**Kick-off memo: folding mini camera quadcopter**

Our retail customers want a small four-rotor toy aircraft with a camera, for beginners who fly in the living room and, on calm days, in the garden. It folds up to be carried and shows live pictures on a phone. It is a cheap product, and cost decides between options that both work. Plan for 300,000 a year.

**What it must do**
- Folded, fit the carrying pouch: 155 x 130 x 55 mm inside.
- Weigh 95 g ready to fly.
- Hover for 10 minutes on a charge, from one 3.7 V lithium cell.
- Show the view ahead, which the user can aim by hand anywhere down to vertical, and a separate view straight down.
- Open and fold by hand. Open arms must stay put in flight, and must take a careless sideways push of 5 N at a rotor.
- Let the user change the battery without tools or loose plugs, and charge it from any 5 V USB supply within 4 hours.
- Take our existing rotor guards. Each has a curved tongue, 4.8 mm wide and 0.8 mm thick, that pushes in from below, on the outboard side of the rotor's axis, at a radius of 11.2 mm from it.

**Conditions**
Dry use at 0 to 40 °C, on carpet and short grass. Toy safety rules apply: the cell must be enclosed, and protected against short circuit and overheating.

**Service**
Broken cameras are the commonest return on this class of toy. The camera must come off without opening the body.

**Who makes it**
We are a toy maker with our own plastics shop and a hand assembly line. Our tools open in one straight line, with two side movements at most. Assemblers have screwdrivers, hand presses, soldering irons and glue; nothing may need adjusting to a measured gap.

The designer's answer:

## What the brief turns into

At 95 g each rotor lifts 24 g. I size the drive for 27 g, in case the mass grows. The cell must feed four motors for 10 minutes, so power in hover is the first problem. The second is the pouch, because large rotors save power but have to fold away.

The load cases are:
- peak lift of about 43 g (0.42 N) per rotor
- a 5 N sideways push at a rotor, 77.6 mm along its arm: 388 N·mm at the hinge
- a blocked rotor

## Large rotors, geared motors, two levels of arms

| Choice | Option | Numbers | Result |
|---|---|---|---|
| Drive | 60 mm rotors on the motor shafts | 27 g needs 1.6 W of ideal air power, against 0.8 W at 120 mm | flight time halves |
| | 120 mm rotors on the motor shafts | need 2.8 mN·m; an 8 mm brushed motor peaks at 0.9 | cannot turn them |
| | 120 mm rotors, geared 6:1 | 0.55 x 6 x 0.85 = 2.8 mN·m | chosen |
| Motor | upright in the pod | 16 can + 3 pinion + 1 wall = 20 mm deep, against 13.5; the folded stack grows from 50 to about 57 mm | over 55 mm |
| | lying in the arm | needs a crown gear | chosen |
| Folding | all arms on one level, side by side | an 11 mm arm more on each side: about 139 mm | over 130 mm |
| | front arms above rear arms | 117 mm | chosen |

The front arms sit 21.6 mm above the rear ones. The rear arms fold forward first, then the front arms fold aft over them. A rear hub tops out at 28.4 mm above the ground and the front arm's underside is at 30.4 mm, which leaves 2 mm. Hinge end play is 0.1 mm over a 12 mm span, so each pod rocks 0.1 / 12 x 78 = 0.65 mm. Two rocking arms still clear by 0.7 mm.

Open, the rotor centres are 175 mm across and 145 mm fore and aft. That leaves 25 mm between the front and rear discs.

## Drive and rotor

The motor runs at 34,200 rpm in hover and the rotor at 5,700. Shaft power is 2.8 mN·m x 597 rad/s = 1.7 W, twice the ideal 0.8 W, so the rotor may lose half.

A 9-tooth pinion of module 0.3 meets a 54-tooth crown gear. The rotor shaft is 1.5 mm steel in two bronze bushes. Its end play changes the depth of mesh, so the hub carrier is pressed on against a 0.05 mm shim, and nobody has to measure a gap. Flats on the carrier drive the hub plate and the clamp, so the central screw carries no torque. A blocked rotor draws 4.3 A; a shunt under each motor's switch lets the controller cut it within 0.2 s.

A second transistor, in the motors' common supply, conducts only while the controller's main loop keeps pulsing it, so it opens when the controller hangs. The controller also stops the pulses when the shunts still show current after a stop, because a motor's own switch has then failed closed. Without this transistor only pulling the battery would isolate the motors, and that can mean reaching between turning rotors. At 6 A its 5 mΩ drop 0.03 V. Between 3.7 V and a full cell's 4.2 V a rotor gains 8 g, so the drop costs it 0.5 g. The cut-off is to be tested by halting the controller at full throttle.

Each blade swings on a 2.4 mm pin. It folds by hand, and spin pulls it straight.

## Hinges that click and stop

Each arm has a 6.0 mm bore on a 5.8 mm post. Four of the eight body screws run up through these posts, so closing the shell also traps the arms.

A finger moulded in the top shell rides over two lobes on the arm's ring. At 9 N/mm and 0.7 mm of bend it presses with 6.3 N on a lobe's rounded crest. At the top of the 45° flank it is bent about 0.4 mm and presses with 3.6 N: at 7.3 mm that holds 26 N·mm, and about 55 with a friction coefficient of 0.35. Rotor torque peaks at 0.9 x 6 x 0.85 = 4.6 N·mm. A separate steel spring would add four pieces and no function.

A 5 N push beyond the open position goes into stops. The rear slots end too close to the pivot to take it well. A kerb on the floor therefore meets the arm's slanted neck on a 9 mm lever: 388 / 9 = 43 N. A rib stands behind it.

## Battery and camera come off by hand

The cell, its protection board, a charging board and a 7 A fuse share a case of 72 x 28 x 13 mm. It slides in at the tail on to two blade contacts and latches by a sprung leaf of its own lid. A loose cell behind a door would need a plug.

The camera module hangs under the nose on four hooks and has one four-pin plug. Its front camera tilts through 90° between two cheeks, held by two O-rings. The second camera looks down through the module's floor.

## Materials and processes

At this volume every plastic piece earns its own mould.

| Pieces | Material | Process |
|---|---|---|
| Shells, tunnel, arms and undercovers, leg and motor cups, hub plates, clamps, camera and battery pieces | ABS | injection moulded |
| Blades | PP | injection moulded |
| Crown gears, hub carriers | acetal | injection moulded |
| Pinions | PA6 | injection moulded |
| Window, tail lens | PC | injection moulded |
| Rotor shafts | stainless steel 304 | cold headed, knurled |
| Three boards | FR4 | etched, placed, reflowed |

Moulding asks for walls of about 1 mm, 0.7° of draft on most faces, and about 3.5° where the two halves of a tool shut on each other. Side cores are kept to one for the tail lens slot in the top shell, two for the eyes of the camera's cheeks, and two for the key holes in the camera housing.

Motors, bushes, O-rings, lamps, connectors, cameras, cell and 35 thread-forming screws are bought.

## Leads across the hinges

Motor leads run inside the arms and leave close to the pivot, at a radius of 6.2 mm. Over 119° that point moves 2 x 6.2 x sin 59.5° = 11 mm, which a slack loop absorbs. Lamp plugs have three pins, so none fits a two-pin motor socket. The supply runs in 22 AWG, the motors in 30 AWG.

## Assembly and service

1. Build the four arms complete with motor, gears and cup.
2. Screw the tunnel into the lower body and the flight board on the tunnel.
3. Drop the arms on their posts and plug them in.
4. Close the top shell with eight screws from below.
5. Clip on the camera module, then fit the propellers and the battery.

A camera swap stops at the clips and one plug. An arm swap needs the eight screws.

## Check against the brief

| Target | Verdict |
|---|---|
| Pouch 155 x 130 x 55 mm | Met: 137 x 117 x 50 mm. The width is over the parked blades, which stand outward; the pods span 79 mm |
| 95 g | Missed: about 109 g estimated, to be weighed. 14 g must go: I have to work out how much thinner shells, tunnel and arms can give, at some cost in stiffness and with moulds that are harder to fill, and ask the buyer about the rest |
| 10 min hover on 3.7 V | To be tested: 0.8 Ah / (3.6 + 0.5 A) = 12 min to empty, about 10 with 15% left in the cell, so there is no margin until the 14 g are off |
| Views ahead to vertical, and down | Met: 90° of tilt and a fixed second camera |
| Live pictures on a phone | To be tested: the video board sends them by Wi-Fi |
| Open and fold by hand | Met on paper: 55 N·mm / 78 mm = 0.7 N at the rotor frees an arm; the blades must be swung back along the arms first |
| Arms stay open in flight | Met on paper: about 55 against 4.6 N·mm |
| 5 N push | Against the stops, to be tested: 43 N on the rear kerb. Missed the other way if the arm must stay open: it gives way at 0.7 N and folds. Holding 5 N there takes 388 N·mm, seven times the detent, so I ask the buyer whether folding unharmed will do. That is to be tested too, as a front arm swings its leg into the open rear rotor |
| Battery change without tools | Met; latch force to be tested |
| Charge within 4 h | Met on paper: 0.8 Ah / 0.28 A = 2.9 h, which leaves 1.1 h for the taper at the end; a plain USB port gives 0.5 A |
| Rotor guards | Entry met: 5 x 1 mm slot at 10.7 to 11.7 mm radius, 0.1 mm clear on each side of the tongue. Nothing in it grips the tongue, so I have to try a guard, and add a crush rib if it drops out |
| Cell safety | Enclosure met: the lid is closed under the cell, and the slits round its latch are about 1.3 mm wide. A 20 x 15 mm window there would save 0.3 g, but the pouch could be touched when the battery is out. A drop test must show that the lid's four clips stay shut; if not, the lid gets cemented. Short circuit and overheating: fuse and protection board, to be tested |
| Camera off without opening the body | Met: four hooks with 45° ramps and one plug; the pull is to be measured |
| Tools and assembly line | Met: two side cores at most, and a shim in place of adjustment |
| 0 to 40 °C, carpet and short grass | To be tested: the belly stands only 3.6 mm off the ground, so grass will touch it, and the rear blades' lowest edges pass only 21 mm up. If that spoils take-off, legs and feet must grow, for which the pouch leaves 5 mm |
| Cheap product, 300,000 a year | Not costed; piece prices, mould cavities and assembly time are to be worked out before release |

Weak spots, which stay open:
- **Lift reserve.** At the cell's nominal 3.7 V I estimate 35 g per rotor, less 0.5 g for the second transistor, or 138 g for 109 g of aircraft. It will climb slowly; with the 14 g off, the ratio rises from 1.27 to 1.45.
- **Current.** The 6.5 A peak is close to the 7 A rating of fuse and contacts. I have to work out their heating at 40 °C, and choose larger ones if they run hot.
- **Dust.** The motor vents leave the arms open to it. If carpet fluff reaches the gears in trials, the vents need a mesh.

I have yet to put the lighter pieces into the model below. The weight and the arms that fold at 0.7 N hold up its release, unless the buyer accepts them.

design.py (build123d, millimetres) builds the pieces and their assembly, and ends with product, the parts list, where each made piece names the folder of its shop programs. Its other words: bodies: what moves as one, the first standing still; joins: how the copies of a body hold; joints: a tree, each at 0 in the pose drawn; stops: copies that meet at the end of a range; couples: gears, screws, belts and cables; followers: pushed along until they touch; cables: drawn only; order: each copy with the way it comes from, and how far; show: about six seconds of the product at work; limbs: a latch, tab or flap that bends as part of its piece; yearly: how many are made in a year; spec: the ratings, loads, sizes and flows of such a product; drives: what moves each axis; tools: tool points with their payload; balances: it walks, flies, swims or balances. Part 1 of 3:

FILE: design.py
"""Folding mini camera quadcopter: four geared brushed drives on folding arms, a slide-in battery and a clip-on camera module."""
import math
from functools import cache

from build123d import *

# The nose points to -x, the right side is +y.

WALL = 1.0
RIB, STOUT_RIB = 0.9, 1.2
CORNER_R = 0.5  # inside corners between walls
DRAFT = 0.7
SHUT_DRAFT = 3.5  # edges of the notches in which a mould's halves shut on each other
PLAY = 0.1

# Thread-forming screws: diameter, pilot hole, clearance hole, well for the head
BODY_SCREW, BODY_PILOT, BODY_CLEAR, BODY_WELL = 1.7, 1.35, 1.9, 3.6
SMALL_SCREW, SMALL_PILOT, SMALL_CLEAR, SMALL_WELL = 1.4, 1.1, 1.6, 3.0
BODY_SCREW_L, POD_SCREW_L, COVER_SCREW_L = 5, 4, 4
SMALL_PITCH, LOW_HEAD = 0.63, 0.6
BOSS_D, SMALL_BOSS_D, WELL_BOSS_D = 4.0, 3.2, 5.4

# Arm hinges: x, y and the height of the arm's top
FRONT_PIVOT = (-16.5, 22.7, 41)
REAR_PIVOT = (42, 22.7, 19.4)  # a rear rotor passes 2 under the front arm as it folds
FOLD, FRONT_OVERRUN = 119, 0.7
POST_D, POST_TOP = 5.8, -3.8
SLOT_TOP, SLOT_BOTTOM = -2.0, -8.6
DETENT_ANGLE, DETENT_NOSE, DETENT_FACE, DETENT_BACK, NOSE_R = 328, 6.5, 7.3, 8.2, 0.4
DETENT_TIP, DETENT_TAPER = -8.2, 4.3
FRONT_FREE, REAR_FREE = 10.3, 11.4  # the fingers' lengths, for 9 N/mm each: the front one hangs from a roof that gives
DETENT_TIP_W, DETENT_ROOT_W, DETENT_FLARE = 4.4, 6.2, 6
LOBE_CREST, LOBE_R, LOBE_TOP, LOBE_LEAN, LAND_DROP = 7.3, 0.6, -5.3, 4, 0.1  # the lobes lean as the bent finger does, so they bear along their height
LOBE_LEAD = 7  # at either stop the finger stays bent by 0.2 beyond the bore's play, and presses the arm on to the stop
END_PLAY, THRUST_R = 0.1, 6  # ribs above and below the ring's rim let a pod rock by 0.65; where they close up, the hinge only turns more stiffly
THRUST_RIBS = (25, 100, 205, 280)
NECK_STOP_SPAN, NECK_STOP_REACH, NECK_STOP_L, NECK_STOP_TOP = (6.5, 14), 8.3, 5, -7.3  # along and behind a rear arm's neck

# Arm, from its pivot and its top face
ARM_L, ARM_OFFSET, ARM_W, ARM_H = 77.6, 6.5, 11, 10.6
RING_R, RING_BORE = 6.2, POST_D + 0.2
NECK_ANGLE = 135  # where the neck's outer face leaves the ring
SLEEVE_D = RING_BORE + 2 * RIB
ROOT_TOP, ROOT_BOTTOM = -2.3, -8.3
STEP_X, STEP_SLANT = 20.8, 25
ROOT_SCREW, BEAM_SCREW = (10.6, 5.6), (39.5, ARM_OFFSET)
COVER_END, COVER_T = 44.5, 1.1
WIRE_NOTCH = 160
COVER_GATE_W = 1.2

# Pod, from the rotor axis and the arm's top face
POD_R, POD_TOP_R, POD_SEAM, POD_NECK = 10.4, 9.7, -7.5, -13.2
POD_CAP_R, POD_CAP_TOP = 8.3, 1.0
EAR = (-10.6, 6.4)
NUB_ANGLE, NUB_TOP = 37, -5
GUARD_X, GUARD_D, GUARD_SLOT_R, GUARD_SLOT_W = 5.5, 15, (10.7, 11.7), 5
VENT_X, VENT_PITCH, VENT_Y = -19.6, 5.3, 2.3
CUP_BAND, CUP_BOTTOM, EAR_BOTTOM = -9.2, -13.5, -12
LEG_OFFSET, LEG_ROOT = 1.5, -18

# Drive: an 8 x 16 coreless motor lies under the vents and turns a crown gear, 6 : 1
MOTOR_D, MOTOR_L, MOTOR_NOSE, MOTOR_SHAFT, MOTOR_SHAFT_L = 8, 16, 3, 1.0, 5
MOTOR_X, MOTOR_Z = -10, -5.3
CRADLES, CRADLE_GRIP = (-11.6, -22.25), 0.08
MODULE, PINION_TEETH, CROWN_TEETH, PRESSURE, SHIFT, BACKLASH = 0.3, 9, 54, 20, 0.3, 0.1
PINION_X, PINION_L, PINION_BORE = -9.3, 3, 0.99
CROWN_R = (7.9, 8.7)
CROWN_TIP, CROWN_ROOT = 1.2, 1.85  # below the motor's axis
SHAFT_D, SHAFT_BOTTOM, SHAFT_TOP, SHAFT_CHAMFER = 1.5, -9.6, 3.2, 0.15
SHAFT_HEAD_D, SHAFT_HEAD_H = 2.4, 0.5
SHAFT_END_D, SHAFT_CONE = 1.3, 0.35  # the knurl on this end stands 1.4 across, and passes the 1.54 bushes untouched
BUSH_D, BUSH_L, BUSHES = 3, 2, (-6.3, -1.7)
# The carrier is pressed on against a 0.05 shim, which is all the end float there is: with the gear at its lowest, the greased teeth still overlap 1.15 pitches
THRUST_GAP, SHAFT_PLAY = 0.02, 0.03
PRESS = 0.04  # the bushes and the gear also seat on shoulders, and the gear and the carrier hold on knurls

# Propeller, from the arm's top face
CARRIER_D = 7
CARRIER_STEM, CARRIER_FLATS, KEY_PLAY = 3.6, 3.0, 0.06
HUB_L, HUB_W = 20.4, 8
HUB_BOTTOM, HUB_TOP, CLAMP_BOTTOM, CLAMP_SEAT, CLAMP_TOP = 3.2, 4.4, 6.8, 7.8, 9
PIN_R, PIN_D = 6.5, 2.4
BLADE_Z = (HUB_TOP + CLAMP_BOTTOM) / 2
BLADE_L, BLADE_ROOT_R, BLADE_ROOT_H = 53.7, 3.4, 2.25
# x from the pin, trailing edge, leading edge, pitch angle, height of the chord, camber, thickness
BLADE_SECTIONS = [(-4, -5, 5, 0, 0, 0.02, 1.0), (2, -5.4, 5.3, 3, -0.05, 0.1, 1.0), (8, -7.8, 6.5, 14, -0.6, 0.5, 1.1), (14, -9, 7, 18, -0.8, 0.8, 1.1),
                  (20, -8.6, 6.7, 17.5, -0.7, 0.8, 1.05), (26, -7.7, 6.2, 16, -0.5, 0.7, 1.0), (32, -6.9, 5.8, 14.5, -0.35, 0.6, 1.0),
                  (38, -6.1, 5.4, 13.5, -0.25, 0.5, 0.95), (44, -5.4, 5.0, 12, -0.1, 0.45, 0.95), (50, -4.8, 4.7, 11, 0, 0.35, 0.9), (56, -4.3, 4.4, 10, 0.1, 0.3, 0.9)]

# Body: heights of the trays and the seam between the shells
FRONT_SEAM, REAR_SEAM = FRONT_PIVOT[2] + SLOT_TOP, REAR_PIVOT[2] + SLOT_TOP
FRONT_FLOOR, KEEL_FLOOR, REAR_FLOOR = 30.8, 14.2, 9.4
KEEL_STEP = 16.5
WAIST_FRONT, WAIST_REAR = (-0.8, 21, FRONT_PIVOT[2] + SLOT_BOTTOM), (26.4, 19.7, 28)
TAIL_X, TAIL_LEAN = 60.6, 6
# Right half of each outline: x, y, z, corner radius
NOSE_OUTLINE = [(-63.6, 0, FRONT_SEAM, 45), (-60.6, 16.2, FRONT_SEAM, 0), (-49, 27.4, FRONT_SEAM, 3), (-9.3, 29.8, FRONT_SEAM, 2), (*WAIST_FRONT, 0)]
TAIL_OUTLINE = [(23.4, 16.7, REAR_SEAM, 0), (36.4, 29.5, REAR_SEAM, 2), (51.2, 27.3, REAR_SEAM, 3), (TAIL_X - 0.6, 16.3, REAR_SEAM, 0)]
# Roof: x, half width and height of the crease, slope of the facet beside it
ROOF = [(-66, 16, 43.7, 0.28), (-50, 16, 45.0, 0.29), (-34, 16, 45.5, 0.3), (-18, 16, 45.6, 0.32), (-2, 15.9, 45.5, 0.42),
        (14, 15.5, 45.1, 0.78), (30, 14.9, 44.4, 1.08), (46, 14.0, 43.0, 1.22), (62, 11.2, 39.6, 1.3)]
ROOF_CROWN = 0.7
SHOULDER_Y = 18.4  # where the room under a rear shoulder begins
SHOULDER_COVE = [(-0.05, 0.45), (0.08, 0.06), (0.4, -0.19)]  # y and z of the arc that blends a rear shoulder into the hull
DECK_T = 1.1  # a little thicker than the walls, to lead the melt from the nose to the tail
SHELL_SCREWS = [(-39.5, 24), (-51.5, 14)]
BUTTON_D, TONGUE_W, TONGUE_END = 9, 3.4, 5.8
BUTTON_GAP = 0.2
BUTTON_SLOT = 0.7
WINDOW_X, WINDOW_Z, WINDOW_L, WINDOW_W, WINDOW_TILT = 21.7, 45.45, 23, 4.6, 2.7
TAIL_LENS_Z, TAIL_LENS_W, TAIL_LENS_H, TAIL_LENS_R = 34.6, 14.4, 3, 2.5
LENS_FLANGE, TAIL_LENS_SWEEP = 1.2, 100
LAMP = (-48.4, 22.5, FRONT_SEAM)
TAIL_LAMP = (49.5, 0, TAIL_LENS_Z)
LAMP_EYE, LAMP_FLANGE = 3.1, 1.1  # seats for 3 mm LEDs
AERIAL_FORK = (50, 7.5)
GRILLE_X, GRILLE_L, GRILLE_PITCH = 33, 21, 3.5
FOOT_Y = 12.9

# Battery and its tunnel
BATTERY_FRONT, BATTERY_REAR, BATTERY_W, BATTERY_BOTTOM, BATTERY_TOP = -12.5, 59.9, 28, 15.5, 28.7
BATTERY_PLAY = 0.2
BATTERY_WALL = 0.95
BATTERY_SEAM = BATTERY_BOTTOM + WALL
BAY_Y, BAY_FLOOR, BAY_ROOF = BATTERY_W / 2 + BATTERY_PLAY, BATTERY_BOTTOM - BATTERY_PLAY, BATTERY_TOP + BATTERY_PLAY
TUNNEL_END, TUNNEL_WALL = 55, 1.1
GATE_Y, GATE_RELIEF_W, GATE_ROOM = 9.2, 4.4, 0.8  # the gates of the battery's case and lid, and the room that a gate's stub is given
TUNNEL_SCREWS = [(30.6, 17.2), (30.6, -17.2), (-16, 9)]
LUG_Z = 21
NOTCH_X = (-6, 19.5)
CLIPS, CLIP_L, CLIP_CATCH, NUB_H = (-6, 45), 8, 21.4, 0.4
LATCH_ROOT, LATCH_HOOK, LATCH_W, LATCH_CATCH = 34, 46.4, 15.2, 0.9
LATCH_T, LATCH_GAP, LATCH_STROKE, LATCH_RAMP = 1.7, 0.4, 2.8, 4.6
ROOT_BAR_L, ROOT_BAR_T, LID_RAIL_Y, LID_RAIL_H, LID_RAIL_X = 5, 2.3, 10.9, 3.2, (8, 41)  # the rails run out ahead of the rear clips, where the case's wall must give
NOSE_CHAMFER, SILL_CHAMFER = 0.5, 0.6  # with the play, they lead in a battery that is offered 1.3 too low
THUMB_Y = 8.6
CELL_T, CELL_W, CELL_L, CELL_X = 8, 20, 50, 30.5
TAPE = 0.3
CONTACT_Z, CONTACT_PITCH, CONTACT_FLANGE = 20.3, 4, (-2.25, -1.3)

# Boards: middle, underside, length, width, thickness
FLIGHT_BOARD = (2, 32.5, 47, 27, 0.8)
FLIGHT_SCREWS, FLIGHT_PEGS = [(-8.5, 10.5), (22, -10.5)], [(-8.5, -10.5), (22, 10.5)]
SWITCH_AT, BAROMETER_AT = (-1.5, 0), (8.5, 0)
MOTOR_SOCKETS = [(-15, 10.8), (9, -10.8), (-15, -10.8), (9, 10.8)]
CAMERA_SOCKET, LAMP_SOCKET = (-19, -3.5), (-19, 3.9)
TAIL_SOCKET = (4, 9)
SUPPLY_X, AERIAL_PAD = -15.6, (23.7, 6.3)
SOCKET_PITCH, PLUG_H = 1.25, 5.2
VIDEO_BOARD = (-8, 10, 38, 24, 0.8)
VIDEO_SCREWS, VIDEO_PEGS = [(-24, 9), (8, -9)], [(-24, -9), (8, 9)]
VIDEO_SOCKET, VIDEO_AERIAL, FLEX_SOCKETS = (-17.6, -9.8), (-15, 10), (-22.4, -1.6)
CHARGE_BOARD = (-4.9, 17.5, 12.6, 23.6, 0.8)
CHARGE_PEGS, CELL_PAD_X, USB_Y = [(-1.3, 9), (-1.3, -9)], -0.6, 7.1
CHARGE_RIB_X, CHARGE_RIB_W = -10.8, 4.8
CHARGE_LAMP, PEEP_D = (-1.7, -4.3), 1.6
HOLE_D, PEG_D = 1.6, 1.4

# Leads: 30 AWG for motors, lamps and signals, 22 AWG for the supply
LEAD_D, SUPPLY_D, FLEX_T, COAX_D = 0.6, 1.2, 0.2, 0.8
LEAD_Z, LEAD_PITCH = -6.8, 0.65

# Camera module
BELLY_FRONT, BELLY_REAR, BELLY_Y, BELLY_BOTTOM, BELLY_FLOOR = -34, 16.2, 16.8, 4.5, 1.5
HOOKS, HOOK_L, HOOK_CATCH = (-10, 0), 3.7, 8
TILT_STOP_Y = 5.8
DOWN_CAMERA_X = -13.3
TAB_RIDGE_X, TAB_RIDGE_L = 13.4, 6
TILT_AXIS = (-43, 0, 19)
HOUSING_FRONT, HOUSING_SPLIT, HOUSING_BACK, HOUSING_W, HOUSING_H = -12, 2.5, 5, 19, 13
HOUSING_WALL = 1.1
CHEEK_Y, CHEEK_T, CHEEK_R = 9.7, 2.3, 4.3
JOURNAL_D, KNOB_KEY, KNOB_D = 4, 2.6, 8.4
KNOB_SEAT = CHEEK_Y + CHEEK_T + 0.05
RING_CORD, RING_SQUEEZE, GLAND_W = 1, 0.15, 1.15
CAMERA_W, CAMERA_H, LENS_D, LENS_L = 8, 3.8, 6, 2.2
FLEX_W = 9.5  # the tail that an 18-way, 0.5 pitch FH12 socket takes
FLEX_SLOT = (1.2, FLEX_W + 0.9)
AERIAL_HOLE = (12, -13.2)

# The four corners: name, hand (1 for the A pieces), pivot, arm angle, hub angle, swing of the two blades
CORNERS = [("front right", 1, FRONT_PIVOT, FOLD, 25, (-6, -3)),
           ("rear left", 1, (REAR_PIVOT[0], -REAR_PIVOT[1], REAR_PIVOT[2]), FOLD - 180, 30, (-2, 11)),
           ("front left", -1, (FRONT_PIVOT[0], -FRONT_PIVOT[1], FRONT_PIVOT[2]), -FOLD, -30, (-11, -19)),
           ("rear right", -1, REAR_PIVOT, 180 - FOLD, -28, (-6, 3))]


# ---------------------------------------------------------------- drafted features

def tan(degrees):
    return math.tan(math.radians(degrees))


def polar(r, degrees):
    return r * math.cos(math.radians(degrees)), r * math.sin(math.radians(degrees))


def flat(points):
    return Face(Wire.make_polygon(points))


def drafted(outline, z0, z1, lean, inset=0):
    """A prism from z0 to z1 whose walls pass through a clockwise outline (x, y, z, corner radius) and lean inward going up."""
    leans = lean if isinstance(lean, list) else [lean] * len(outline)
    rings = []
    for z in (z0, z1):
        lines = []
        for a, b, angle in zip(outline, outline[1:] + outline[:1], leans):
            inward = Vector(b[1] - a[1], a[0] - b[0]).normalized()
            p, q = (Vector(v[0], v[1], z) + inward * ((z - v[2]) * tan(angle) + inset * math.hypot(1, tan(angle))) for v in (a, b))
            lines.append((p, q - p))
        rings.append([p + u * ((q - p).cross(v).Z / u.cross(v).Z) for (p, u), (q, v) in zip(lines[-1:] + lines, lines)])
    low, high = rings
    sides = [flat([low[k - 1], high[k - 1], high[k], low[k]]) for k in range(len(low))]
    solid = Solid(Shell([flat(low), flat(high[::-1]), *sides])).fix()
    for corner, a, b in zip(outline, low, high):
        if corner[3] - inset > 0.2:
            solid = solid.fillet(corner[3] - inset, [min(solid.edges(), key=lambda e: (e.center() - (a + b) / 2).length)])
    return solid


def whole(half):
    """The outline of which this is the right half, nose first."""
    return half + [(x, -y, z, r) for x, y, z, r in half[::-1] if y]


def block(x0, x1, y0, y1, root, tip, radius=0, draft=DRAFT):
    """A rib or pocket of this size at its tip, which widens toward its root."""
    outline = [(x0, y0, tip, radius), (x0, y1, tip, radius), (x1, y1, tip, radius), (x1, y0, tip, radius)]
    return drafted(outline, min(root, tip), max(root, tip), draft if tip > root else -draft)


def box(x0, x1, y0, y1, z0, z1):
    return Solid.make_box(x1 - x0, y1 - y0, z1 - z0, Plane((x0, y0, z0)))


def peg(at, root, tip, d, draft=DRAFT):
    """A boss or core pin of diameter d at its tip, which widens toward its root."""
    plane, height = Plane((at[0], at[1], root), z_dir=(0, 0, tip - root)), abs(tip - root)
    return Solid.make_cone(d / 2 + height * tan(draft), d / 2, height, plane) if draft else Solid.make_cylinder(d / 2, height, plane)


def rod(start, way, length, d):
    return Solid.make_cylinder(d / 2, length, Plane(start, z_dir=way))


def turned(profile):
    """A solid of revolution about z through the points (r, z)."""
    return Solid.revolve(flat([(r, 0, z) for r, z in profile]), 360, Axis.Z)


def across(profile, y0, y1):
    """A side profile (x, z) drawn from y0 to y1."""
    return Solid.extrude(flat([(x, y0, z) for x, z in profile]), (0, y1 - y0, 0))


def along(profile, x0, x1):
    """An end profile (y, z) drawn from x0 to x1."""
    return Solid.extrude(flat([(x0, y, z) for y, z in profile]), (x1 - x0, 0, 0))


def clipped(features, skin):
    """What lies inside a skin of these bosses and ribs."""
    return (Part() + features) & skin


def sharp_edges(solid, bottom=-math.inf, top=math.inf):
    """The edges between two heights in which the faces of a solid meet at an angle."""
    normals = {}
    for face in solid.faces():
        for edge in face.edges():
            normals.setdefault(edge, []).append(face.normal_at(edge @ 0.5))
    return [edge for edge, sides in normals.items() if sides[0].get_angle(sides[-1]) > 15 and bottom < edge.center().Z < top]


def eased(room, bottom=-math.inf, top=math.inf):
    """A room between walls, with its corners rounded."""
    return room.fillet(CORNER_R, sharp_edges(room, bottom, top))


def both(*shapes):
    return [*shapes, *(s.mirror(Plane.XZ) for s in shapes)]


def rounded(points, z=0):
    """A face through the points (x, y, corner radius)."""
    face = flat([(x, y, z) for x, y, _ in points])
    for x, y, r in points:
        if r:
            face = face.fillet_2d(r, [min(face.vertices(), key=lambda v: math.hypot(v.X - x, v.Y - y))])
    return face


# ---------------------------------------------------------------- the skin of the body

def roof(inset):
    """All that lies under the crowned deck and its two facets."""
    sections = []
    for x, y, z, slope in ROOF:
        edge = z - slope * (33 - y) - inset * math.hypot(1, slope)
        y, z = y - inset * (math.hypot(1, slope) - DECK_T / WALL) / slope, z - inset * DECK_T / WALL
        skirt = Wire.make_polygon([(x, y, z), (x, 33, edge), (x, 33, 0), (x, -33, 0), (x, -33, edge), (x, -y, z)], close=False)
        sections.append(Wire([Edge.make_three_point_arc((x, -y, z), (x, 0, z + ROOF_CROWN), (x, y, z)), *skirt.edges()]))
    return Solid.make_loft(sections)


def roof_edges(solid, bottom):
    """The edges in which the steep walls of a solid meet its top."""
    steep = [f for f in solid.faces() if abs(f.normal_at().Z) < 0.2]
    top = [e for f in solid.faces() if f.normal_at().Z >= 0.2 for e in f.edges()]
    return [e for f in steep for e in f.edges() if e.center().Z > bottom and any(e.is_same(t) for t in top)]


def deck(inset):
    """What lies under the sloping tops of the rear shoulders."""
    return along([(-33, 0), (-33, 23.7), (0, 37.6), (33, 23.7), (33, 0)], -30, 30).moved(Location((44, 0, -inset * 1.1), (0, 4, 0)))


def shoulder_cove(skin):
    """The blend along the top of the right rear shoulder, where it meets the hull; it ends short of the shoulder's chamfers."""
    edges = [e for e in sharp_edges(skin, 29, 31) if e.length > 10 and 17 < e.center().Y < 20]
    corners = [Vector(v) for v in ShapeList({v for e in edges for v in e.vertices()}).sort_by(Axis.X)]
    sections = []
    for p in (corner + (corners[1] - corner) * 0.04 for corner in corners):
        arc = [p + Vector(0, y, z) for y, z in SHOULDER_COVE]
        sections.append(Wire([Edge.make_three_point_arc(*arc), *Wire.make_polygon([arc[2], p - Vector(0, 0.3, 0.3), arc[0]], close=False).edges()]))
    return Solid.make_loft(sections, ruled=True)


@cache
def top_skin(inset):
    """The top shell as a solid, inset from its outside, and drawn on below the seam."""
    bottom = REAR_FLOOR - inset
    tail = (TAIL_X - (28 - REAR_SEAM) * tan(TAIL_LEAN), 16.2, 28, 0)
    outline = whole(NOSE_OUTLINE[:-1] + [(*WAIST_FRONT, 0 if inset else CORNER_R), (43, 18.8, 25.3, 0), tail])
    hull = drafted(outline, bottom, 50, [TAIL_LEAN if k == 6 else 3.5 for k in range(len(outline))], inset) & roof(inset)
    shoulders = drafted(whole(TAIL_OUTLINE), bottom + 1, 34, [2, 3, 4, TAIL_LEAN, 4, 3, 2, 2], inset) & deck(inset)
    hull, shoulders = hull.solid(), shoulders.solid()
    hull = hull.fillet(2.6 - inset, [max(roof_edges(hull, 39), key=lambda e: e.center().X)])
    if not inset:
        hull = hull.fillet(0.7, [e for e in roof_edges(hull, bottom + 1) if e.center().X < 50 or abs(e.center().Y) > 16])
        shoulders = shoulders.chamfer(0.7, None, [e for e in roof_edges(shoulders, bottom + 2) if abs(e.center().Y) > 17])
    if inset == WALL:
        hull, shoulders = eased(hull, bottom + 1), eased(shoulders, bottom + 2)
    skin = hull.fuse(shoulders).solid()
    if not inset:
        # The rear shoulders carry the arms, so they blend into the hull at both ends and along their top
        coves = both(shoulder_cove(skin))
        ends = [e for e in sharp_edges(skin, bottom + 2, 31) if 16.6 < abs(e.center().Y) < 20.5 and (WAIST_REAR[0] < e.center().X < 27.5 or e.center().X > 59.3)]
        skin = skin.fillet(CORNER_R, ends).fuse(*coves).solid()
    return skin


def keel_cove(keel):
    """The blend in which the keel meets the front tray from below."""
    end = WAIST_FRONT[0] - 2
    joint = box(-45, end, -22, 22, FRONT_FLOOR, FRONT_FLOOR + 1).fuse(keel & box(-45, end, -22, 22, 20, FRONT_FLOOR)).solid()
    hollow = [e for e in sharp_edges(joint, FRONT_FLOOR - PLAY, FRONT_FLOOR + PLAY) if -40 < e.center().X < end - 2 and abs(e.center().Y) < 21]
    return joint.fillet(CORNER_R, hollow) & box(-35, end, -21.5, 21.5, FRONT_FLOOR - 2, FRONT_FLOOR + 2)


@cache
def lower_skin(inset):
    """The lower body as a solid, inset from its outside, and drawn on above the seam: front tray, keel and rear tray."""
    floor = 1.1 * inset
    front = drafted(whole(NOSE_OUTLINE), FRONT_FLOOR + floor, 41 + inset, [-12, -12, -8, -8, -1, -8, -8, -12, -12], inset)
    keel = drafted(whole([(-31.4, 19.8, 31, 3), (*WAIST_FRONT, 0), (*WAIST_REAR, 0), (40, 17, 28, 0)]), REAR_FLOOR + floor, 33.5 + inset, [-12, -12, -12, -1, -12, -12, -12, -3], inset)
    step = across([(-50, 0), (-50, KEEL_FLOOR + floor), (KEEL_STEP + inset, KEEL_FLOOR + floor), (KEEL_STEP + inset + 0.8, 0)], -30, 30)
    rear = drafted(whole(TAIL_OUTLINE[:-1] + [(TAIL_X, 15.6, REAR_SEAM, 0)]), REAR_FLOOR + floor, 30 + inset, [-3, -3, -4, -8, -4, -3, -3, -2], inset)
    keel = keel.cut(step).solid()
    if not inset:
        front, rear = front.fillet(0.9, front.edges().group_by(Axis.Z)[0]), rear.chamfer(0.9, None, rear.edges().group_by(Axis.Z)[0])
        keel = keel.fuse(keel_cove(keel)).solid()
    if inset == WALL:
        front, keel, rear = (eased(room, top=room.bounding_box().max.Z - 1) for room in (front, keel, rear))
    return front.fuse(keel, rear).solid()


def under_seam():
    """All that lies below the seam between the two shells."""
    return across([(-90, FRONT_SEAM), (-12, FRONT_SEAM), (-11.5, WAIST_FRONT[2]), (WAIST_FRONT[0] + 1.5, WAIST_FRONT[2]), (WAIST_REAR[0] - 0.8, WAIST_REAR[2]),
                   (WAIST_REAR[0] - 0.2, REAR_SEAM), (90, REAR_SEAM), (90, -30), (-90, -30)], -60, 60)


# A hinge's own frame has the folded arm along +x and the outside at +y
FRONT_HINGE, REAR_HINGE = Location(CORNERS[0][2]), Location(CORNERS[1][2], (0, 0, 180))


def arm_slot(hinge, upper=False):
    """The opening in which an arm's root swings. Its ends in the lower body are stops; in the top shell it leaves room."""
    level = ROOT_TOP if upper else ROOT_BOTTOM
    half = ARM_W / 2 - level * tan(DRAFT) + 0.02
    opened = [Vector(x, ARM_OFFSET + half).rotate(Axis.Z, FOLD) for x in (3, 20)]
    folded = ARM_OFFSET - half - (0.6 if upper else 0)
    points = [(0, folded), *((v.X, v.Y) for v in opened), (22, 14), (22, folded)]
    outline = [(x, y, level, 0) for x, y in points]
    return (drafted(outline, -14, SLOT_TOP, DRAFT) if upper else drafted(outline, SLOT_BOTTOM, 0, -DRAFT)).moved(hinge)


def crest(r, toward, radius, z0, z1, lean):
    """A ridge with 45 degree flanks and a rounded crest at radius r, which points outward (1) or inward (-1)."""
    apex, depth = r + toward * radius * (math.sqrt(2) - 1), 1.3 + radius
    base, z = apex - toward * depth, min(z0, z1)
    return drafted([(base, toward * depth, z, 0), (apex, 0, z, radius), (base, -toward * depth, z, 0)], z, max(z0, z1), lean)


def detent_finger(root, free):
    """A spring that tapers both ways, with a nose. The cam on the arm's ring bends it 0.7 aside, which holds the arm with about 55 mN m."""
    tip, wide = DETENT_TIP_W / 2, DETENT_ROOT_W / 2
    outline = [(DETENT_FACE, -tip, DETENT_TIP, 0), (DETENT_FACE, tip, DETENT_TIP, 0), (DETENT_BACK, tip, DETENT_TIP, 0), (DETENT_BACK, -tip, DETENT_TIP, 0)]
    blade = drafted(outline, DETENT_TIP, root, [-DETENT_TAPER, -DETENT_FLARE, -DRAFT, -DETENT_FLARE]) & block(DETENT_NOSE + 0.1, DETENT_BACK + 1, -wide, wide, root, DETENT_TIP)
    # A web ties its root to the screw's boss, and runs out into it on a slope
    z = DETENT_TIP + free
    slope = across([(0, z), (DETENT_NOSE - 1.5, z), (DETENT_NOSE - 0.4, z - 0.7), (DETENT_FACE, z - 3), (DETENT_FACE, root), (0, root)], -3, 3)
    web = block(1, DETENT_BACK, -STOUT_RIB / 2, STOUT_RIB / 2, root, z - 3) & slope
    return [blade.solid(), crest(DETENT_NOSE, -1, NOSE_R, DETENT_TIP, root, -0.5), web.solid()]


def detent_cam():
    """A lobe for each end of the fold, and a land between them on which the finger brakes the arm."""
    first, last = DETENT_ANGLE - FOLD + LOBE_LEAD, DETENT_ANGLE - LOBE_LEAD
    r, top = LOBE_CREST - LAND_DROP, LOBE_TOP - PLAY
    section = flat([(RING_R - 0.5, 0, ROOT_BOTTOM), (r, 0, ROOT_BOTTOM), (r - (top - ROOT_BOTTOM) * tan(LOBE_LEAN) * math.sqrt(2), 0, top), (RING_R - 0.5, 0, top)])
    lobes = [crest(LOBE_CREST, 1, LOBE_R, ROOT_BOTTOM, LOBE_TOP, LOBE_LEAN).rotate(Axis.Z, angle) for angle in (first, last)]
    return [*lobes, Solid.revolve(section, last - first, Axis.Z).rotate(Axis.Z, first)]


def thrust_ribs(root, tip, thick=RIB):
    """Spokes round a hinge's post, which bear on the rim of the arm's ring."""
    return [block(1.5, THRUST_R, -thick / 2, thick / 2, root, tip).rotate(Axis.Z, angle) for angle in THRUST_RIBS]


def buttress(hinge, reach):
    """The rib behind the stop of an open arm, so far along that arm."""
    face = ARM_OFFSET + ARM_W / 2
    return block(reach, reach + 1.6, face, face + 5.5, -12, POST_TOP).rotate(Axis.Z, FOLD).cut(arm_slot(Location())).moved(hinge)


def neck_stop():
    """A kerb with a rib behind it, which stops an open rear arm by its slanted neck; the motor's leads pass over both."""
    face, root = RING_R - ROOT_BOTTOM * tan(DRAFT) + 0.04, SLOT_BOTTOM - WALL
    kerb = block(face, face + STOUT_RIB, -NECK_STOP_SPAN[1], -NECK_STOP_SPAN[0], root, NECK_STOP_TOP)
    rib = block(face + STOUT_RIB / 2, face + NECK_STOP_L, -NECK_STOP_REACH - STOUT_RIB, -NECK_STOP_REACH, root, NECK_STOP_TOP)
    return [part.rotate(Axis.Z, FOLD + NECK_ANGLE).moved(REAR_HINGE) for part in (kerb, rib)]


def shell_screws():
    """x, y and the height at which the two shells' bosses meet, for each screw."""
    right = [(x, y, z + POST_TOP) for x, y, z in (FRONT_PIVOT, REAR_PIVOT)] + [(x, y, FRONT_PIVOT[2] + POST_TOP) for x, y in SHELL_SCREWS]
    return [(x, side * y, z) for side in (1, -1) for x, y, z in right]


def lamp_eyes():
    return both(rod((LAMP[0] - 1, *LAMP[1:]), (-1, 0, 0), 9, LAMP_EYE))


def tail_lamp_rib(root):
    """Half of the collar round the tail lamp, aft of its flange: the tunnel has the lower half and the top shell the upper."""
    x = TAIL_LAMP[0] + LAMP_FLANGE
    return block(x, x + STOUT_RIB, -2.8, 2.8, root, TAIL_LAMP[2]).cut(rod(TAIL_LAMP, (1, 0, 0), 5, LAMP_EYE))


WINDOW_PLACE = Location((WINDOW_X, 0, WINDOW_Z), (0, WINDOW_TILT, 0))
TAIL_LENS_PLACE = Location((TAIL_X - (TAIL_LENS_Z - REAR_SEAM) * tan(TAIL_LEAN), 0, TAIL_LENS_Z), (0, 90 - TAIL_LEAN, 0))
WINDOW_SEAT = -1.3


def tail_lens_hole(length):
    """The slot in the tail, which a side core forms."""
    x = TAIL_LENS_PLACE.position.X - WALL - 0.3
    return block(-TAIL_LENS_H / 2, TAIL_LENS_H / 2, -TAIL_LENS_W / 2, TAIL_LENS_W / 2, 0, length, 1.2, draft=0).moved(Location((x, 0, TAIL_LENS_Z), (0, 90, 0)))


def battery_opening(upper):
    return block(TUNNEL_END - 3, 75, -BAY_Y, BAY_Y, *((5, BAY_ROOF) if upper else (35, BAY_FLOOR)))


def sill_lead_in():
    """The slope that lifts the battery's nose on to its rails."""
    return across([(TAIL_X - 2.2, BAY_FLOOR), (TAIL_X + 2.2, BAY_FLOOR - 2.5 * SILL_CHAMFER), (TAIL_X + 2.2, BAY_FLOOR)], -BAY_Y, BAY_Y)


def brow_notches():
    """The slanted vents beside the nose lamps."""
    return both(across([(-2.2, FRONT_SEAM - 3), (-2.2, FRONT_SEAM), (0.6, FRONT_SEAM + 1.9), (1.2, FRONT_SEAM + 1.9), (1.5, FRONT_SEAM - 3)], -1.6, 1).moved(Location((-57.4, 19.3, 0), (0, 0, 44))))


def deck_root(rib):
    """The root of a rib under the left rear shoulder, with its blend."""
    plate = deck(WALL / 2).cut(deck(WALL)) & box(20, 70, -32, -8, 0, 50)
    joint = plate.fuse(rib & deck(WALL)).solid()
    underside = next(face for face in joint.faces() if face.inner_wires())
    return joint.fillet(CORNER_R, underside.inner_wires()[0].edges()) & box(31, 50, -28, -SHOULDER_Y, 24, 32)


def make_top_shell():
    with BuildPart() as shell:
        add(top_skin(0))
        add(top_skin(WALL), mode=Mode.SUBTRACT)
        add([under_seam(), battery_opening(True), *both(arm_slot(FRONT_HINGE, True)), *brow_notches()], mode=Mode.SUBTRACT)
        inside = [peg(at, 47, at[2], BOSS_D) for at in shell_screws()]
        for hinge, height, free in ((FRONT_HINGE, 6, FRONT_FREE), (REAR_HINGE, 25, REAR_FREE)):
            # Ribs that keep the arm down on its post, and the spring finger of its detent
            blade, nose, web = (f.rotate(Axis.Z, DETENT_ANGLE).moved(hinge) for f in detent_finger(height, free))
            ribs = [blade, web, *(rib.moved(hinge) for rib in thrust_ribs(height, ROOT_TOP + END_PLAY / 2))]
            inside += both(nose, *ribs)
            if hinge is REAR_HINGE:
                # The tall rear ones have blends at their roots
                inside += both(*map(deck_root, ribs))
        # Ribs over the three lamps, the button's post and the window's seat
        inside += both(block(LAMP[0] - LAMP_FLANGE - STOUT_RIB, LAMP[0] - LAMP_FLANGE, LAMP[1] - 2.6, LAMP[1] + 4, 47, FRONT_SEAM))
        inside.append(tail_lamp_rib(47))
        inside.append(peg(SWITCH_AT, 47, SWITCH_TOP + BUTTON_GAP, 2))
        inside.append(block(-WINDOW_L / 2 - 1.6, WINDOW_L / 2 + 1.6, -WINDOW_W / 2 - 1.6, WINDOW_W / 2 + 1.6, 1, WINDOW_SEAT, 3.5, draft=6).moved(WINDOW_PLACE))
        # Knees round the corners of the battery opening, which a folded arm presses on
        knee = (TUNNEL_END + 0.5, TUNNEL_END + 0.5 + STOUT_RIB)
        inside += both(block(*knee, 9.4, 25, 47, BAY_ROOF + PLAY), block(*knee, BAY_Y + 0.3, 25, BAY_ROOF + 1, REAR_SEAM + 1))
        add(clipped(inside, top_skin(WALL / 2)))
        add(clipped([peg(at, at[2], at[2] + 12, BODY_PILOT - 0.15, 0.5) for at in shell_screws()], top_skin(WALL)), mode=Mode.SUBTRACT)
        add([*lamp_eyes(), tail_lens_hole(3)], mode=Mode.SUBTRACT)
        # The window, and the slot that leaves the button on its tongue
        with BuildSketch(Plane.XY.offset(WINDOW_Z - 2.5)):
            Circle(BUTTON_D / 2)
            with Locations((TONGUE_END / 2, 0)):
                Rectangle(TONGUE_END, TONGUE_W + 2 * BUTTON_SLOT)
            Circle(BUTTON_D / 2 - BUTTON_SLOT, mode=Mode.SUBTRACT)
            with Locations((TONGUE_END, 0)):
                Rectangle(2 * TONGUE_END, TONGUE_W, mode=Mode.SUBTRACT)
            with Locations((WINDOW_X, 0)):
                SlotOverall(WINDOW_L, WINDOW_W)
        extrude(amount=5, mode=Mode.SUBTRACT)
        # The raised ring and bar that a finger finds the button by
        with BuildSketch(Plane.XY.offset(45.7)):
            Circle(2.9)
            Circle(2.3, mode=Mode.SUBTRACT)
            with Locations((-2.5, 0)):
                Rectangle(2, 2.6, mode=Mode.SUBTRACT)
            with Locations((-1.1, 0)):
                SlotOverall(3.6, 0.6)
        extrude(amount=0.7)
        # Three grip notches in each rear shoulder
        add(both(*(block(x - 0.35, x + 0.35, 28.05 - 0.15 * (x - 42.7), 31, 30, 22.5, draft=3) for x in (41.1, 42.7, 44.3))), mode=Mode.SUBTRACT)
    return shell.part


SWITCH_TOP = FLIGHT_BOARD[1] + FLIGHT_BOARD[4] + 5


def make_top_window():
    with BuildPart() as window:
        with BuildSketch(Plane.XY.offset(WINDOW_SEAT)):
            SlotOverall(WINDOW_L + 2.4, WINDOW_W + 2.4)
        extrude(amount=-LENS_FLANGE)
        with BuildSketch(Plane.XY.offset(WINDOW_SEAT)):
            SlotOverall(WINDOW_L - 0.3, WINDOW_W - 2 * PLAY)
        extrude(amount=-WINDOW_SEAT)
        # Two pockets, with a bridge between them that catches the light
        add([block(x0, x1, -1, 1, WINDOW_SEAT - LENS_FLANGE, -LENS_FLANGE, 0.9) for x0, x1 in ((-10.2, 2), (5, 10.2))], mode=Mode.SUBTRACT)
    return window.part


def make_tail_lens():
    with BuildPart() as lens:
        with BuildSketch(Plane.XY.offset(-WALL)):
            RectangleRounded(TAIL_LENS_H + 2, TAIL_LENS_W + 2.4, 1)
        extrude(amount=-LENS_FLANGE)
        with BuildSketch(Plane.XY.offset(-WALL)):
            RectangleRounded(TAIL_LENS_H - 0.3, TAIL_LENS_W - 2 * PLAY, 1.2)
        extrude(amount=WALL + 0.2)
        # Its face is crowned both ways, to spread the light
        crown = Solid.make_torus(TAIL_LENS_SWEEP, TAIL_LENS_R, Plane((0, 0, 0.18 - TAIL_LENS_R - TAIL_LENS_SWEEP), x_dir=(0, 0, -1), z_dir=(1, 0, 0)))
        add(crown.fuse(box(-5, 5, -10, 10, -5, -WALL)), mode=Mode.INTERSECT)
    return lens.part


def screw_wells():
    return [peg(at, at[2] - 9, at[2] - WALL, BODY_WELL) for at in shell_screws()]


def hook_taper(x):
    """The side view of a belly hook, which widens toward its root."""
    return block(x - HOOK_L / 2, x + HOOK_L / 2, 12, 17, 17, HOOK_CATCH - 1.8, draft=SHUT_DRAFT)


def hook_windows():
    """The windows in the keel through which the barbs of the belly hooks are moulded."""
    top, ramp = BAY_FLOOR + CORNER_R, HOOK_CATCH - 0.5
    over_ramp = along([(14.44, HOOK_CATCH + 0.16), (15.1, ramp), (15.4, ramp), (15.4 + (top - ramp) * tan(SHUT_DRAFT), top), (14.37, top)], -30, 30)
    return both(*((hook_taper(x) & over_ramp).solid() for x in HOOKS))


def belly_gate_relief():
    """A notch in the keel's step, in which the stub of the belly cover's gate stands free."""
    return block(BELLY_REAR - GATE_ROOM, KEEL_STEP + 1.6, -GATE_RELIEF_W / 2, GATE_RELIEF_W / 2, BAY_FLOOR + 1, KEEL_FLOOR - 0.6 - GATE_ROOM, draft=SHUT_DRAFT)


def grille_channels():
    """Six channels; the outer two have a slanted front end."""
    front, rear, top = GRILLE_X - GRILLE_L / 2, GRILLE_X + GRILLE_L / 2, REAR_FLOOR + 2.2
    return both(*(drafted([(front, y - 1.2, top, 0), (front + slant, y + 1.2, top, 0), (rear, y + 1.2, top, 0), (rear, y - 1.2, top, 0)], REAR_FLOOR - 1, top, DRAFT)
                  for y, slant in ((0.5 * GRILLE_PITCH, 0), (1.5 * GRILLE_PITCH, 0), (2.5 * GRILLE_PITCH, 3))))


def foot_cores():
    return both(block(50.6, 53.6, FOOT_Y - 0.55, FOOT_Y + 0.55, REAR_FLOOR + 2, 4.5, draft=1.5))


def thumb_notch():
    return block(LATCH_HOOK + LATCH_GAP + STOUT_RIB + 0.3, 80, -THUMB_Y, THUMB_Y, 25, 5, 7.5)


def make_lower_body():
    with BuildPart() as body:
        add(lower_skin(0))
        add(lower_skin(WALL), mode=Mode.SUBTRACT)
        add(under_seam(), mode=Mode.INTERSECT)
        add([*both(arm_slot(FRONT_HINGE), arm_slot(REAR_HINGE)), battery_opening(False)], mode=Mode.SUBTRACT)
        # Screw bosses, of which four are the arms' posts and stand on a thrust collar with spokes
        inside = both(*(peg(at, FRONT_FLOOR - 1, FRONT_PIVOT[2] + POST_TOP, WELL_BOSS_D) for at in SHELL_SCREWS))
        inside += both(*(peg(at, at[2] - 16, at[2] + top, d) for at in (FRONT_PIVOT, REAR_PIVOT) for top, d in ((POST_TOP, POST_D), (ROOT_BOTTOM - END_PLAY / 2, SLEEVE_D))))
        inside += both(*(rib.moved(hinge) for hinge in (FRONT_HINGE, REAR_HINGE) for rib in thrust_ribs(-27, ROOT_BOTTOM - END_PLAY / 2, WALL)))
        inside += [peg(at, 8, LUG_Z, SMALL_BOSS_D) for at in TUNNEL_SCREWS]
        # Ribs behind the arms' stops, and two blocks that take the battery's push off the tunnel's screws
        inside += both(buttress(FRONT_HINGE, 11), buttress(REAR_HINGE, 3.8), *neck_stop())
        ahead = TUNNEL_FRONT - TUNNEL_WALL - PLAY
        inside += both(block(ahead - 4, ahead, 12.8, 12.8 + STOUT_RIB, KEEL_FLOOR, BAY_FLOOR + 2.5))
        # Lamp cradles and nose ribs
        inside += both(*(block(LAMP[0] + x, LAMP[0] + x + STOUT_RIB, LAMP[1] - 2.6, LAMP[1] + 7, 28, top) for x, top in ((-LAMP_FLANGE - STOUT_RIB, FRONT_SEAM), (PLAY, FRONT_SEAM - 0.5))))
        inside += both(block(-64, -46, 3, 3 + STOUT_RIB, 28, 37))
        # The box over the grille, the battery's rails and the ledge for its latch
        inside.append(block(GRILLE_X - GRILLE_L / 2 - WALL, GRILLE_X + GRILLE_L / 2 + WALL, -11, 11, 8, REAR_FLOOR + 3.2))
        inside += both(block(KEEL_STEP, 64, 9.9, 9.9 + STOUT_RIB, 8, BAY_FLOOR))
        inside.append(block(LATCH_HOOK + LATCH_GAP, LATCH_HOOK + LATCH_GAP + STOUT_RIB, -10.5, 10.5, 8, BAY_FLOOR - PLAY))
        add(clipped(inside, lower_skin(WALL / 2)))
        # Lips that locate the top shell at the waist
        for x in (5, 17):
            y, z = (a + (b - a) * (x - WAIST_FRONT[0]) / (WAIST_REAR[0] - WAIST_FRONT[0]) for a, b in zip(WAIST_FRONT[1:], WAIST_REAR[1:]))
            add(both(block(x - 2, x + 2, y - 1.35 - STOUT_RIB, y - 1.35, z - 8, z + 1.6) & lower_skin(WALL / 2).fuse(box(x - 3, x + 3, 0, 25, z - 1, z + 3))))
        # Feet
        foot = drafted([(49.6, FOOT_Y - 1.45, 0, 0), (49.6, FOOT_Y + 1.45, 0, 0), (54.6, FOOT_Y + 1.45, 0, 0), (54.6, FOOT_Y - 1.45, 0, 0)], 0, REAR_FLOOR + 0.5, [-24, -1.5, -4, -1.5])
        add(both(foot.fillet(0.7, [e for e in foot.edges() if e.center().Z < REAR_FLOOR])))
        # Hooks for the camera module; the windows cut their barbs to a 45 degree ramp, so that it pulls off
        hook = [(13.2, KEEL_FLOOR + 0.5), (13.35, HOOK_CATCH - 1.8), (14.45, HOOK_CATCH - 1.8), (15.1, HOOK_CATCH - 0.75), (15.1, KEEL_FLOOR + 0.5)]
        add(both(*(along(hook, x - HOOK_L, x + HOOK_L) & hook_taper(x) for x in HOOKS)))
        add([*screw_wells(), *hook_windows(), belly_gate_relief(), *grille_channels(), *foot_cores(), thumb_notch(), sill_lead_in(), *lamp_eyes()], mode=Mode.SUBTRACT)
        add([peg(at, at[2] + 1, at[2] - 2, BODY_CLEAR, 0) for at in shell_screws()], mode=Mode.SUBTRACT)
        add([peg(at, LUG_Z, LUG_Z - POD_SCREW_L, SMALL_PILOT - 0.04, 0.5) for at in TUNNEL_SCREWS], mode=Mode.SUBTRACT)
        # Air slots in the grille, and the way for the camera's lead
        with BuildSketch(Plane.XY.offset(REAR_FLOOR + 1)):
            with Locations((GRILLE_X - 2, 0)):
                with GridLocations(8.5, GRILLE_PITCH, 2, 4):
                    SlotOverall(5.6, 1.2)
        extrude(amount=3, mode=Mode.SUBTRACT)
        with BuildSketch(Plane.XY.offset(KEEL_FLOOR - 1)):
            with Locations((-22, -4)):
                RectangleRounded(10, 15, 1.5)
            with Locations(VIDEO_SOCKET):
                RectangleRounded(12, 4.6, 1)
            # Two windows through which the video board's heat rises
            with GridLocations(14.5, 0, 2, 1):
                RectangleRounded(12.5, 23, 2)
        extrude(amount=3, mode=Mode.SUBTRACT)
    return body.part


# ---------------------------------------------------------------- battery tunnel and battery

TUNNEL_FRONT = BATTERY_FRONT - 0.05


def tunnel_skin(inset):
    """The tunnel as a solid; inset, it is open at the bottom and the rear."""
    out = TUNNEL_WALL - inset
    front, rear, side, top = TUNNEL_FRONT + 0.15 - out, TUNNEL_END - 0.7 + 9 * inset, BAY_Y + out, BAY_ROOF + out
    outline = [(front, -side, top, 0), (front, side, top, 0), (rear, side, top, 0), (rear, -side, top, 0)]
    return drafted(outline, BAY_FLOOR - 9 * inset, top, [DRAFT, DRAFT, SHUT_DRAFT, DRAFT])


def contact_notch():
    return block(TUNNEL_FRONT - TUNNEL_WALL - PLAY, TUNNEL_FRONT + 1, -4, 4, BAY_FLOOR - 1, CONTACT_Z + 1.8, draft=SHUT_DRAFT)


def battery_gate_reliefs():
    """Two notches in the front wall, in which the stubs of the battery's gates stand free."""
    return both(block(TUNNEL_FRONT - 2, TUNNEL_FRONT + 1, GATE_Y - GATE_RELIEF_W / 2, GATE_Y + GATE_RELIEF_W / 2, BAY_FLOOR - 1, BATTERY_SEAM + 2 * GATE_ROOM, draft=SHUT_DRAFT))


def shoulder_notches():
    """Two notches that lighten the tunnel; they end above the battery's clips and outside its top, so the bay has no edge to catch on."""
    return both(block(*NOTCH_X, CASE_Y + 0.4, BATTERY_W, BAY_ROOF + 2 * TUNNEL_WALL, CLIP_CATCH + 2.4, draft=3))

def tunnel_lugs(root, tip, draft=0):
    """The three screw lugs, each bridged to the wall beside it."""
    return [block(x - 2, x + 2, *sorted((math.copysign(BAY_Y + 0.5, y), y + math.copysign(1.8, y))), root, tip, draft=draft) if x > 0
            else block(x - 2, TUNNEL_FRONT - 0.5, y - 2, y + 2, root, tip, draft=draft) for x, y in TUNNEL_SCREWS]


def contact_guides():
    """Two channels on the front wall; they hold the contact block's flange against the battery's push."""
    back, top = TUNNEL_FRONT + CONTACT_FLANGE[0] - 0.15, CONTACT_Z + 2.8
    return both(block(back - STOUT_RIB, TUNNEL_FRONT - 0.5, 5.25, 5.25 + STOUT_RIB, BAY_FLOOR, top, draft=0.5), block(back - STOUT_RIB, back, 3.4, 6, BAY_FLOOR, top, draft=0.5))


def make_battery_tunnel():
    with BuildPart() as tunnel:
        add(tunnel_skin(0))
        fillet([e for e in sharp_edges(tunnel.part, BAY_FLOOR + 1) if e.center().X < TUNNEL_END - 2], TUNNEL_WALL + CORNER_R)
        add([eased(tunnel_skin(TUNNEL_WALL), BAY_FLOOR), contact_notch(), *battery_gate_reliefs(), *shoulder_notches()], mode=Mode.SUBTRACT)
        add([*tunnel_lugs(LUG_Z, LUG_Z + STOUT_RIB), *contact_guides()])
        add([peg(at, LUG_Z - 1, LUG_Z + 2, SMALL_CLEAR, 0) for at in TUNNEL_SCREWS], mode=Mode.SUBTRACT)
        top, seat = BAY_ROOF + TUNNEL_WALL, FLIGHT_BOARD[1]
        add([peg(at, top - 0.5, seat, SMALL_BOSS_D) for at in FLIGHT_SCREWS] + [peg(at, top - 0.5, seat, 2.4) for at in FLIGHT_PEGS])
        add([peg(at, seat, seat + 2.5, PEG_D - 0.2, 2) for at in FLIGHT_PEGS])
        add([peg(at, seat, BAY_ROOF - 1, SMALL_PILOT - 0.08, 0.5) for at in FLIGHT_SCREWS], mode=Mode.SUBTRACT)
        # Cross ribs, the tail lamp's cradle, the fork that holds the aerial, and the vents
        add([block(x, x + RIB, -12.4, 12.4, top - 0.5, top + 0.8) for x in (35.8, 46)])
        add([tail_lamp_rib(top - 0.5), block(TAIL_LAMP[0] - PLAY - STOUT_RIB, TAIL_LAMP[0] - PLAY, -2.8, 2.8, top - 0.5, TAIL_LAMP[2] - 0.5)])
        add([prong.moved(Location((*AERIAL_FORK, 0))) for prong in both(block(0, 2.5, 0.55, 0.55 + STOUT_RIB, top - 0.5, top + 3))])
        with BuildSketch(Plane.XY.offset(BAY_ROOF - 1)):
            with Locations((36.3, 0)):
                with GridLocations(9.6, 19, 2, 2):
                    Circle(2.4)
                with GridLocations(9.6, 26.6, 3, 2):
                    Rectangle(3, 1.2)
            # Two lightening windows under the board
            with Locations((6.75, 0)):
                with GridLocations(14, 0, 2, 1):
                    RectangleRounded(12, 22, 2)
        extrude(amount=1 + TUNNEL_WALL, mode=Mode.SUBTRACT)
    return tunnel.part


CASE_Y = BATTERY_W / 2 - WALL


def case_skin(inset):
    """The battery case as a solid: a slim body and a full-width rear end."""
    body = block(BATTERY_FRONT + 0.15 + inset, 55, -CASE_Y + 0.15 + inset, CASE_Y - 0.15 - inset, BATTERY_SEAM - 9 * inset, BATTERY_TOP - inset)
    end = block(52 + inset, BATTERY_REAR - 0.15 - inset, -BATTERY_W / 2 + 0.15 + inset, BATTERY_W / 2 - 0.15 - inset, BATTERY_SEAM - 9 * inset, BATTERY_TOP - inset, 0 if inset else 1.2)
    return body.fuse(end).solid()


def case_ports():
    """Notches in the front wall for the contact socket and the micro-USB B charging socket."""
    board_top = CHARGE_BOARD[1] + CHARGE_BOARD[4]
    return [block(BATTERY_FRONT - 1, BATTERY_FRONT + 2, y0, y1, 5, top, draft=SHUT_DRAFT) for y0, y1, top in ((-3.4, 3.4, CONTACT_Z + 2.1), (2, USB_Y + 4.1, board_top + 3.1))]


def make_battery_case():
    with BuildPart() as case:
        add(case_skin(0))
        fillet(case.faces().sort_by(Axis.Z)[-1].edges(), 0.5)
        add([eased(case_skin(BATTERY_WALL), BATTERY_SEAM), *case_ports()], mode=Mode.SUBTRACT)
        # The rear wall reaches down behind the latch
        add([block(BATTERY_REAR - STOUT_RIB, BATTERY_REAR - back, -THUMB_Y + 0.3, THUMB_Y - 0.3, root, 11) for back, root in ((0.1, BATTERY_SEAM), (0.6, BATTERY_TOP - 0.5))])
        # Two ribs stop the latch short of the cell
        add(both(block(CELL_X + CELL_L / 2 + 0.6, BATTERY_REAR - 0.5, 3, 3 + STOUT_RIB, BATTERY_TOP - 0.5, BATTERY_SEAM + LATCH_STROKE)))
        nub = [(CASE_Y - 0.4, CLIP_CATCH - 2), (CASE_Y - 0.4, CLIP_CATCH), (CASE_Y + NUB_H, CLIP_CATCH), (CASE_Y + NUB_H, CLIP_CATCH - 0.5), (CASE_Y - 0.1, CLIP_CATCH - 2)]
        add(both(*(along(nub, x - 2, x + 2) for x in CLIPS)))
        # Posts that hold the charging board down
        add([peg(at, BATTERY_TOP - 0.5, CHARGE_BOARD[1] + CHARGE_BOARD[4], 3.5) for at in CHARGE_PEGS])
        add([peg(at, CHARGE_BOARD[1], CHARGE_BOARD[1] + 3.6, PEG_D + 0.1, 0) for at in CHARGE_PEGS], mode=Mode.SUBTRACT)
        # The hole through which the charge lamp shines
        add(peg(CHARGE_LAMP, BATTERY_TOP, BATTERY_TOP - BATTERY_WALL, PEEP_D), mode=Mode.SUBTRACT)
    return case.part


def clip_windows():
    return both(*(block(x - 2.2, x + 2.2, CASE_Y - 0.1, BATTERY_W, BATTERY_BOTTOM - 1, CLIP_CATCH + 0.12, draft=SHUT_DRAFT) for x in CLIPS))


def thumb_core():
    return block(51.6, 56.4, -6.3, 6.3, BATTERY_SEAM + 1, 12.4, 1)


def make_battery_lid():
    with BuildPart() as lid:
        with BuildSketch(Plane.XY.offset(BATTERY_BOTTOM)):
            with Locations(((BATTERY_FRONT + BATTERY_REAR) / 2, 0)):
                RectangleRounded(BATTERY_REAR - BATTERY_FRONT, BATTERY_W, 1.2)
            with Locations((LATCH_ROOT + 15, 0)):
                Rectangle(30, 2 * THUMB_Y, mode=Mode.SUBTRACT)
            with Locations((LATCH_ROOT + 8.5, 0)):
                Rectangle(20, LATCH_W)
        extrude(amount=WALL)
        add(across([(BATTERY_FRONT, BATTERY_BOTTOM), (BATTERY_FRONT, BATTERY_BOTTOM + NOSE_CHAMFER), (BATTERY_FRONT + 3 * NOSE_CHAMFER, BATTERY_BOTTOM)], -BATTERY_W, BATTERY_W), mode=Mode.SUBTRACT)
        # A bar between two rails holds the latch's root square; the rails also locate the lid in the case
        run_out = across([(0, BATTERY_SEAM), (0, BATTERY_SEAM + LID_RAIL_H), (LATCH_ROOT + 2, BATTERY_SEAM + LID_RAIL_H), (LID_RAIL_X[1], BATTERY_SEAM)], 0, BATTERY_W)
        add(both(block(*LID_RAIL_X, LID_RAIL_Y, LID_RAIL_Y + RIB, BATTERY_SEAM, BATTERY_SEAM + LID_RAIL_H) & run_out))
        add(block(LATCH_ROOT - ROOT_BAR_L, LATCH_ROOT - PLAY, -LID_RAIL_Y - 0.3, LID_RAIL_Y + 0.3, BATTERY_SEAM, BATTERY_BOTTOM + ROOT_BAR_T))
        add(box(LATCH_ROOT - 2, 51, -LATCH_W / 2, LATCH_W / 2, BATTERY_SEAM, BATTERY_BOTTOM + LATCH_T))
        hook = BAY_FLOOR - PLAY - LATCH_CATCH
        add(across([(LATCH_HOOK - LATCH_RAMP, BATTERY_BOTTOM), (LATCH_HOOK, BATTERY_BOTTOM), (LATCH_HOOK, hook), (LATCH_HOOK - 0.6, hook)], -4, 4))
        add(block(50.6, 57.4, -7.3, 7.3, BATTERY_SEAM, 11.4, 2))
        add(thumb_core(), mode=Mode.SUBTRACT)
        with BuildSketch(Plane.XY.offset(11.4)):
            with Locations((55, 0)):
                SlotOverall(10, 1.2, rotation=90)
        extrude(amount=-0.5)
        # Four clips
        add(both(*(block(x - CLIP_L / 2, x + CLIP_L / 2, CASE_Y + 0.06, BATTERY_W / 2 - 0.06, BATTERY_SEAM, CLIP_CATCH + 1.6, draft=0.5) for x in CLIPS)))
        add(clip_windows(), mode=Mode.SUBTRACT)
        add([peg(at, BATTERY_SEAM, CHARGE_BOARD[1], 2.6) for at in CHARGE_PEGS] + [peg(at, CHARGE_BOARD[1], CHARGE_BOARD[1] + 2.4, PEG_D - 0.2, 2) for at in CHARGE_PEGS])
        # A rib under the charging board's front edge holds its socket level with the contact blades
        add(block(CHARGE_RIB_X, CHARGE_RIB_X + RIB, -CHARGE_RIB_W / 2, CHARGE_RIB_W / 2, BATTERY_SEAM, CHARGE_BOARD[1]))
    return lid.part


# ---------------------------------------------------------------- camera module

BELLY_INSIDE = BELLY_BOTTOM + BELLY_FLOOR


def belly_skin(inset, floor=0):
    outline = whole([(x, BELLY_Y, KEEL_FLOOR, 0 if inset else 1.5) for x in (BELLY_FRONT, BELLY_REAR)])
    return drafted(outline, BELLY_BOTTOM + floor, KEEL_FLOOR + 9 * inset, [-3, -8, -3, -24], inset)


def ledge_windows():
    top = HOOK_CATCH + 0.02
    outlines = [[(x - 2.3, 14.2, top, 0), (x - 2.3, 15.3, top, 0), (x + 2.3, 15.3, top, 0), (x + 2.3, 14.2, top, 0)] for x in HOOKS]
    return both(*(drafted(outline, BELLY_BOTTOM - 1, top, [DRAFT, DRAFT, DRAFT, SHUT_DRAFT]) for outline in outlines))


def cheek_profile():
    """The side view of a cheek, drawn right across the module."""
    x, _, z = TILT_AXIS
    low, high = polar(CHEEK_R, 230), polar(CHEEK_R, 55)
    strut = across([(x + low[0], z + low[1]), (x + high[0], z + high[1]), (BELLY_FRONT + 0.9, z - 0.8), (BELLY_FRONT + 1.1, KEEL_FLOOR), (BELLY_FRONT + 3.9, 7), (BELLY_FRONT + 3.5, 6.5)], -40, 40)
    return strut.fuse(rod((x, -40, z), (0, 1, 0), 80, 2 * CHEEK_R)).solid()


def cheek_holes(length):
    """The eyes for the knobs, each with a gland for a friction ring."""
    x, _, z = TILT_AXIS
    gland = rod((x, KNOB_SEAT - GLAND_W, z), (0, 1, 0), length, JOURNAL_D + 2 * RING_CORD * (1 - RING_SQUEEZE))
    return both(gland.fuse(rod((x, CHEEK_Y - 0.3, z), (0, 1, 0), length, JOURNAL_D + 0.2)).solid())
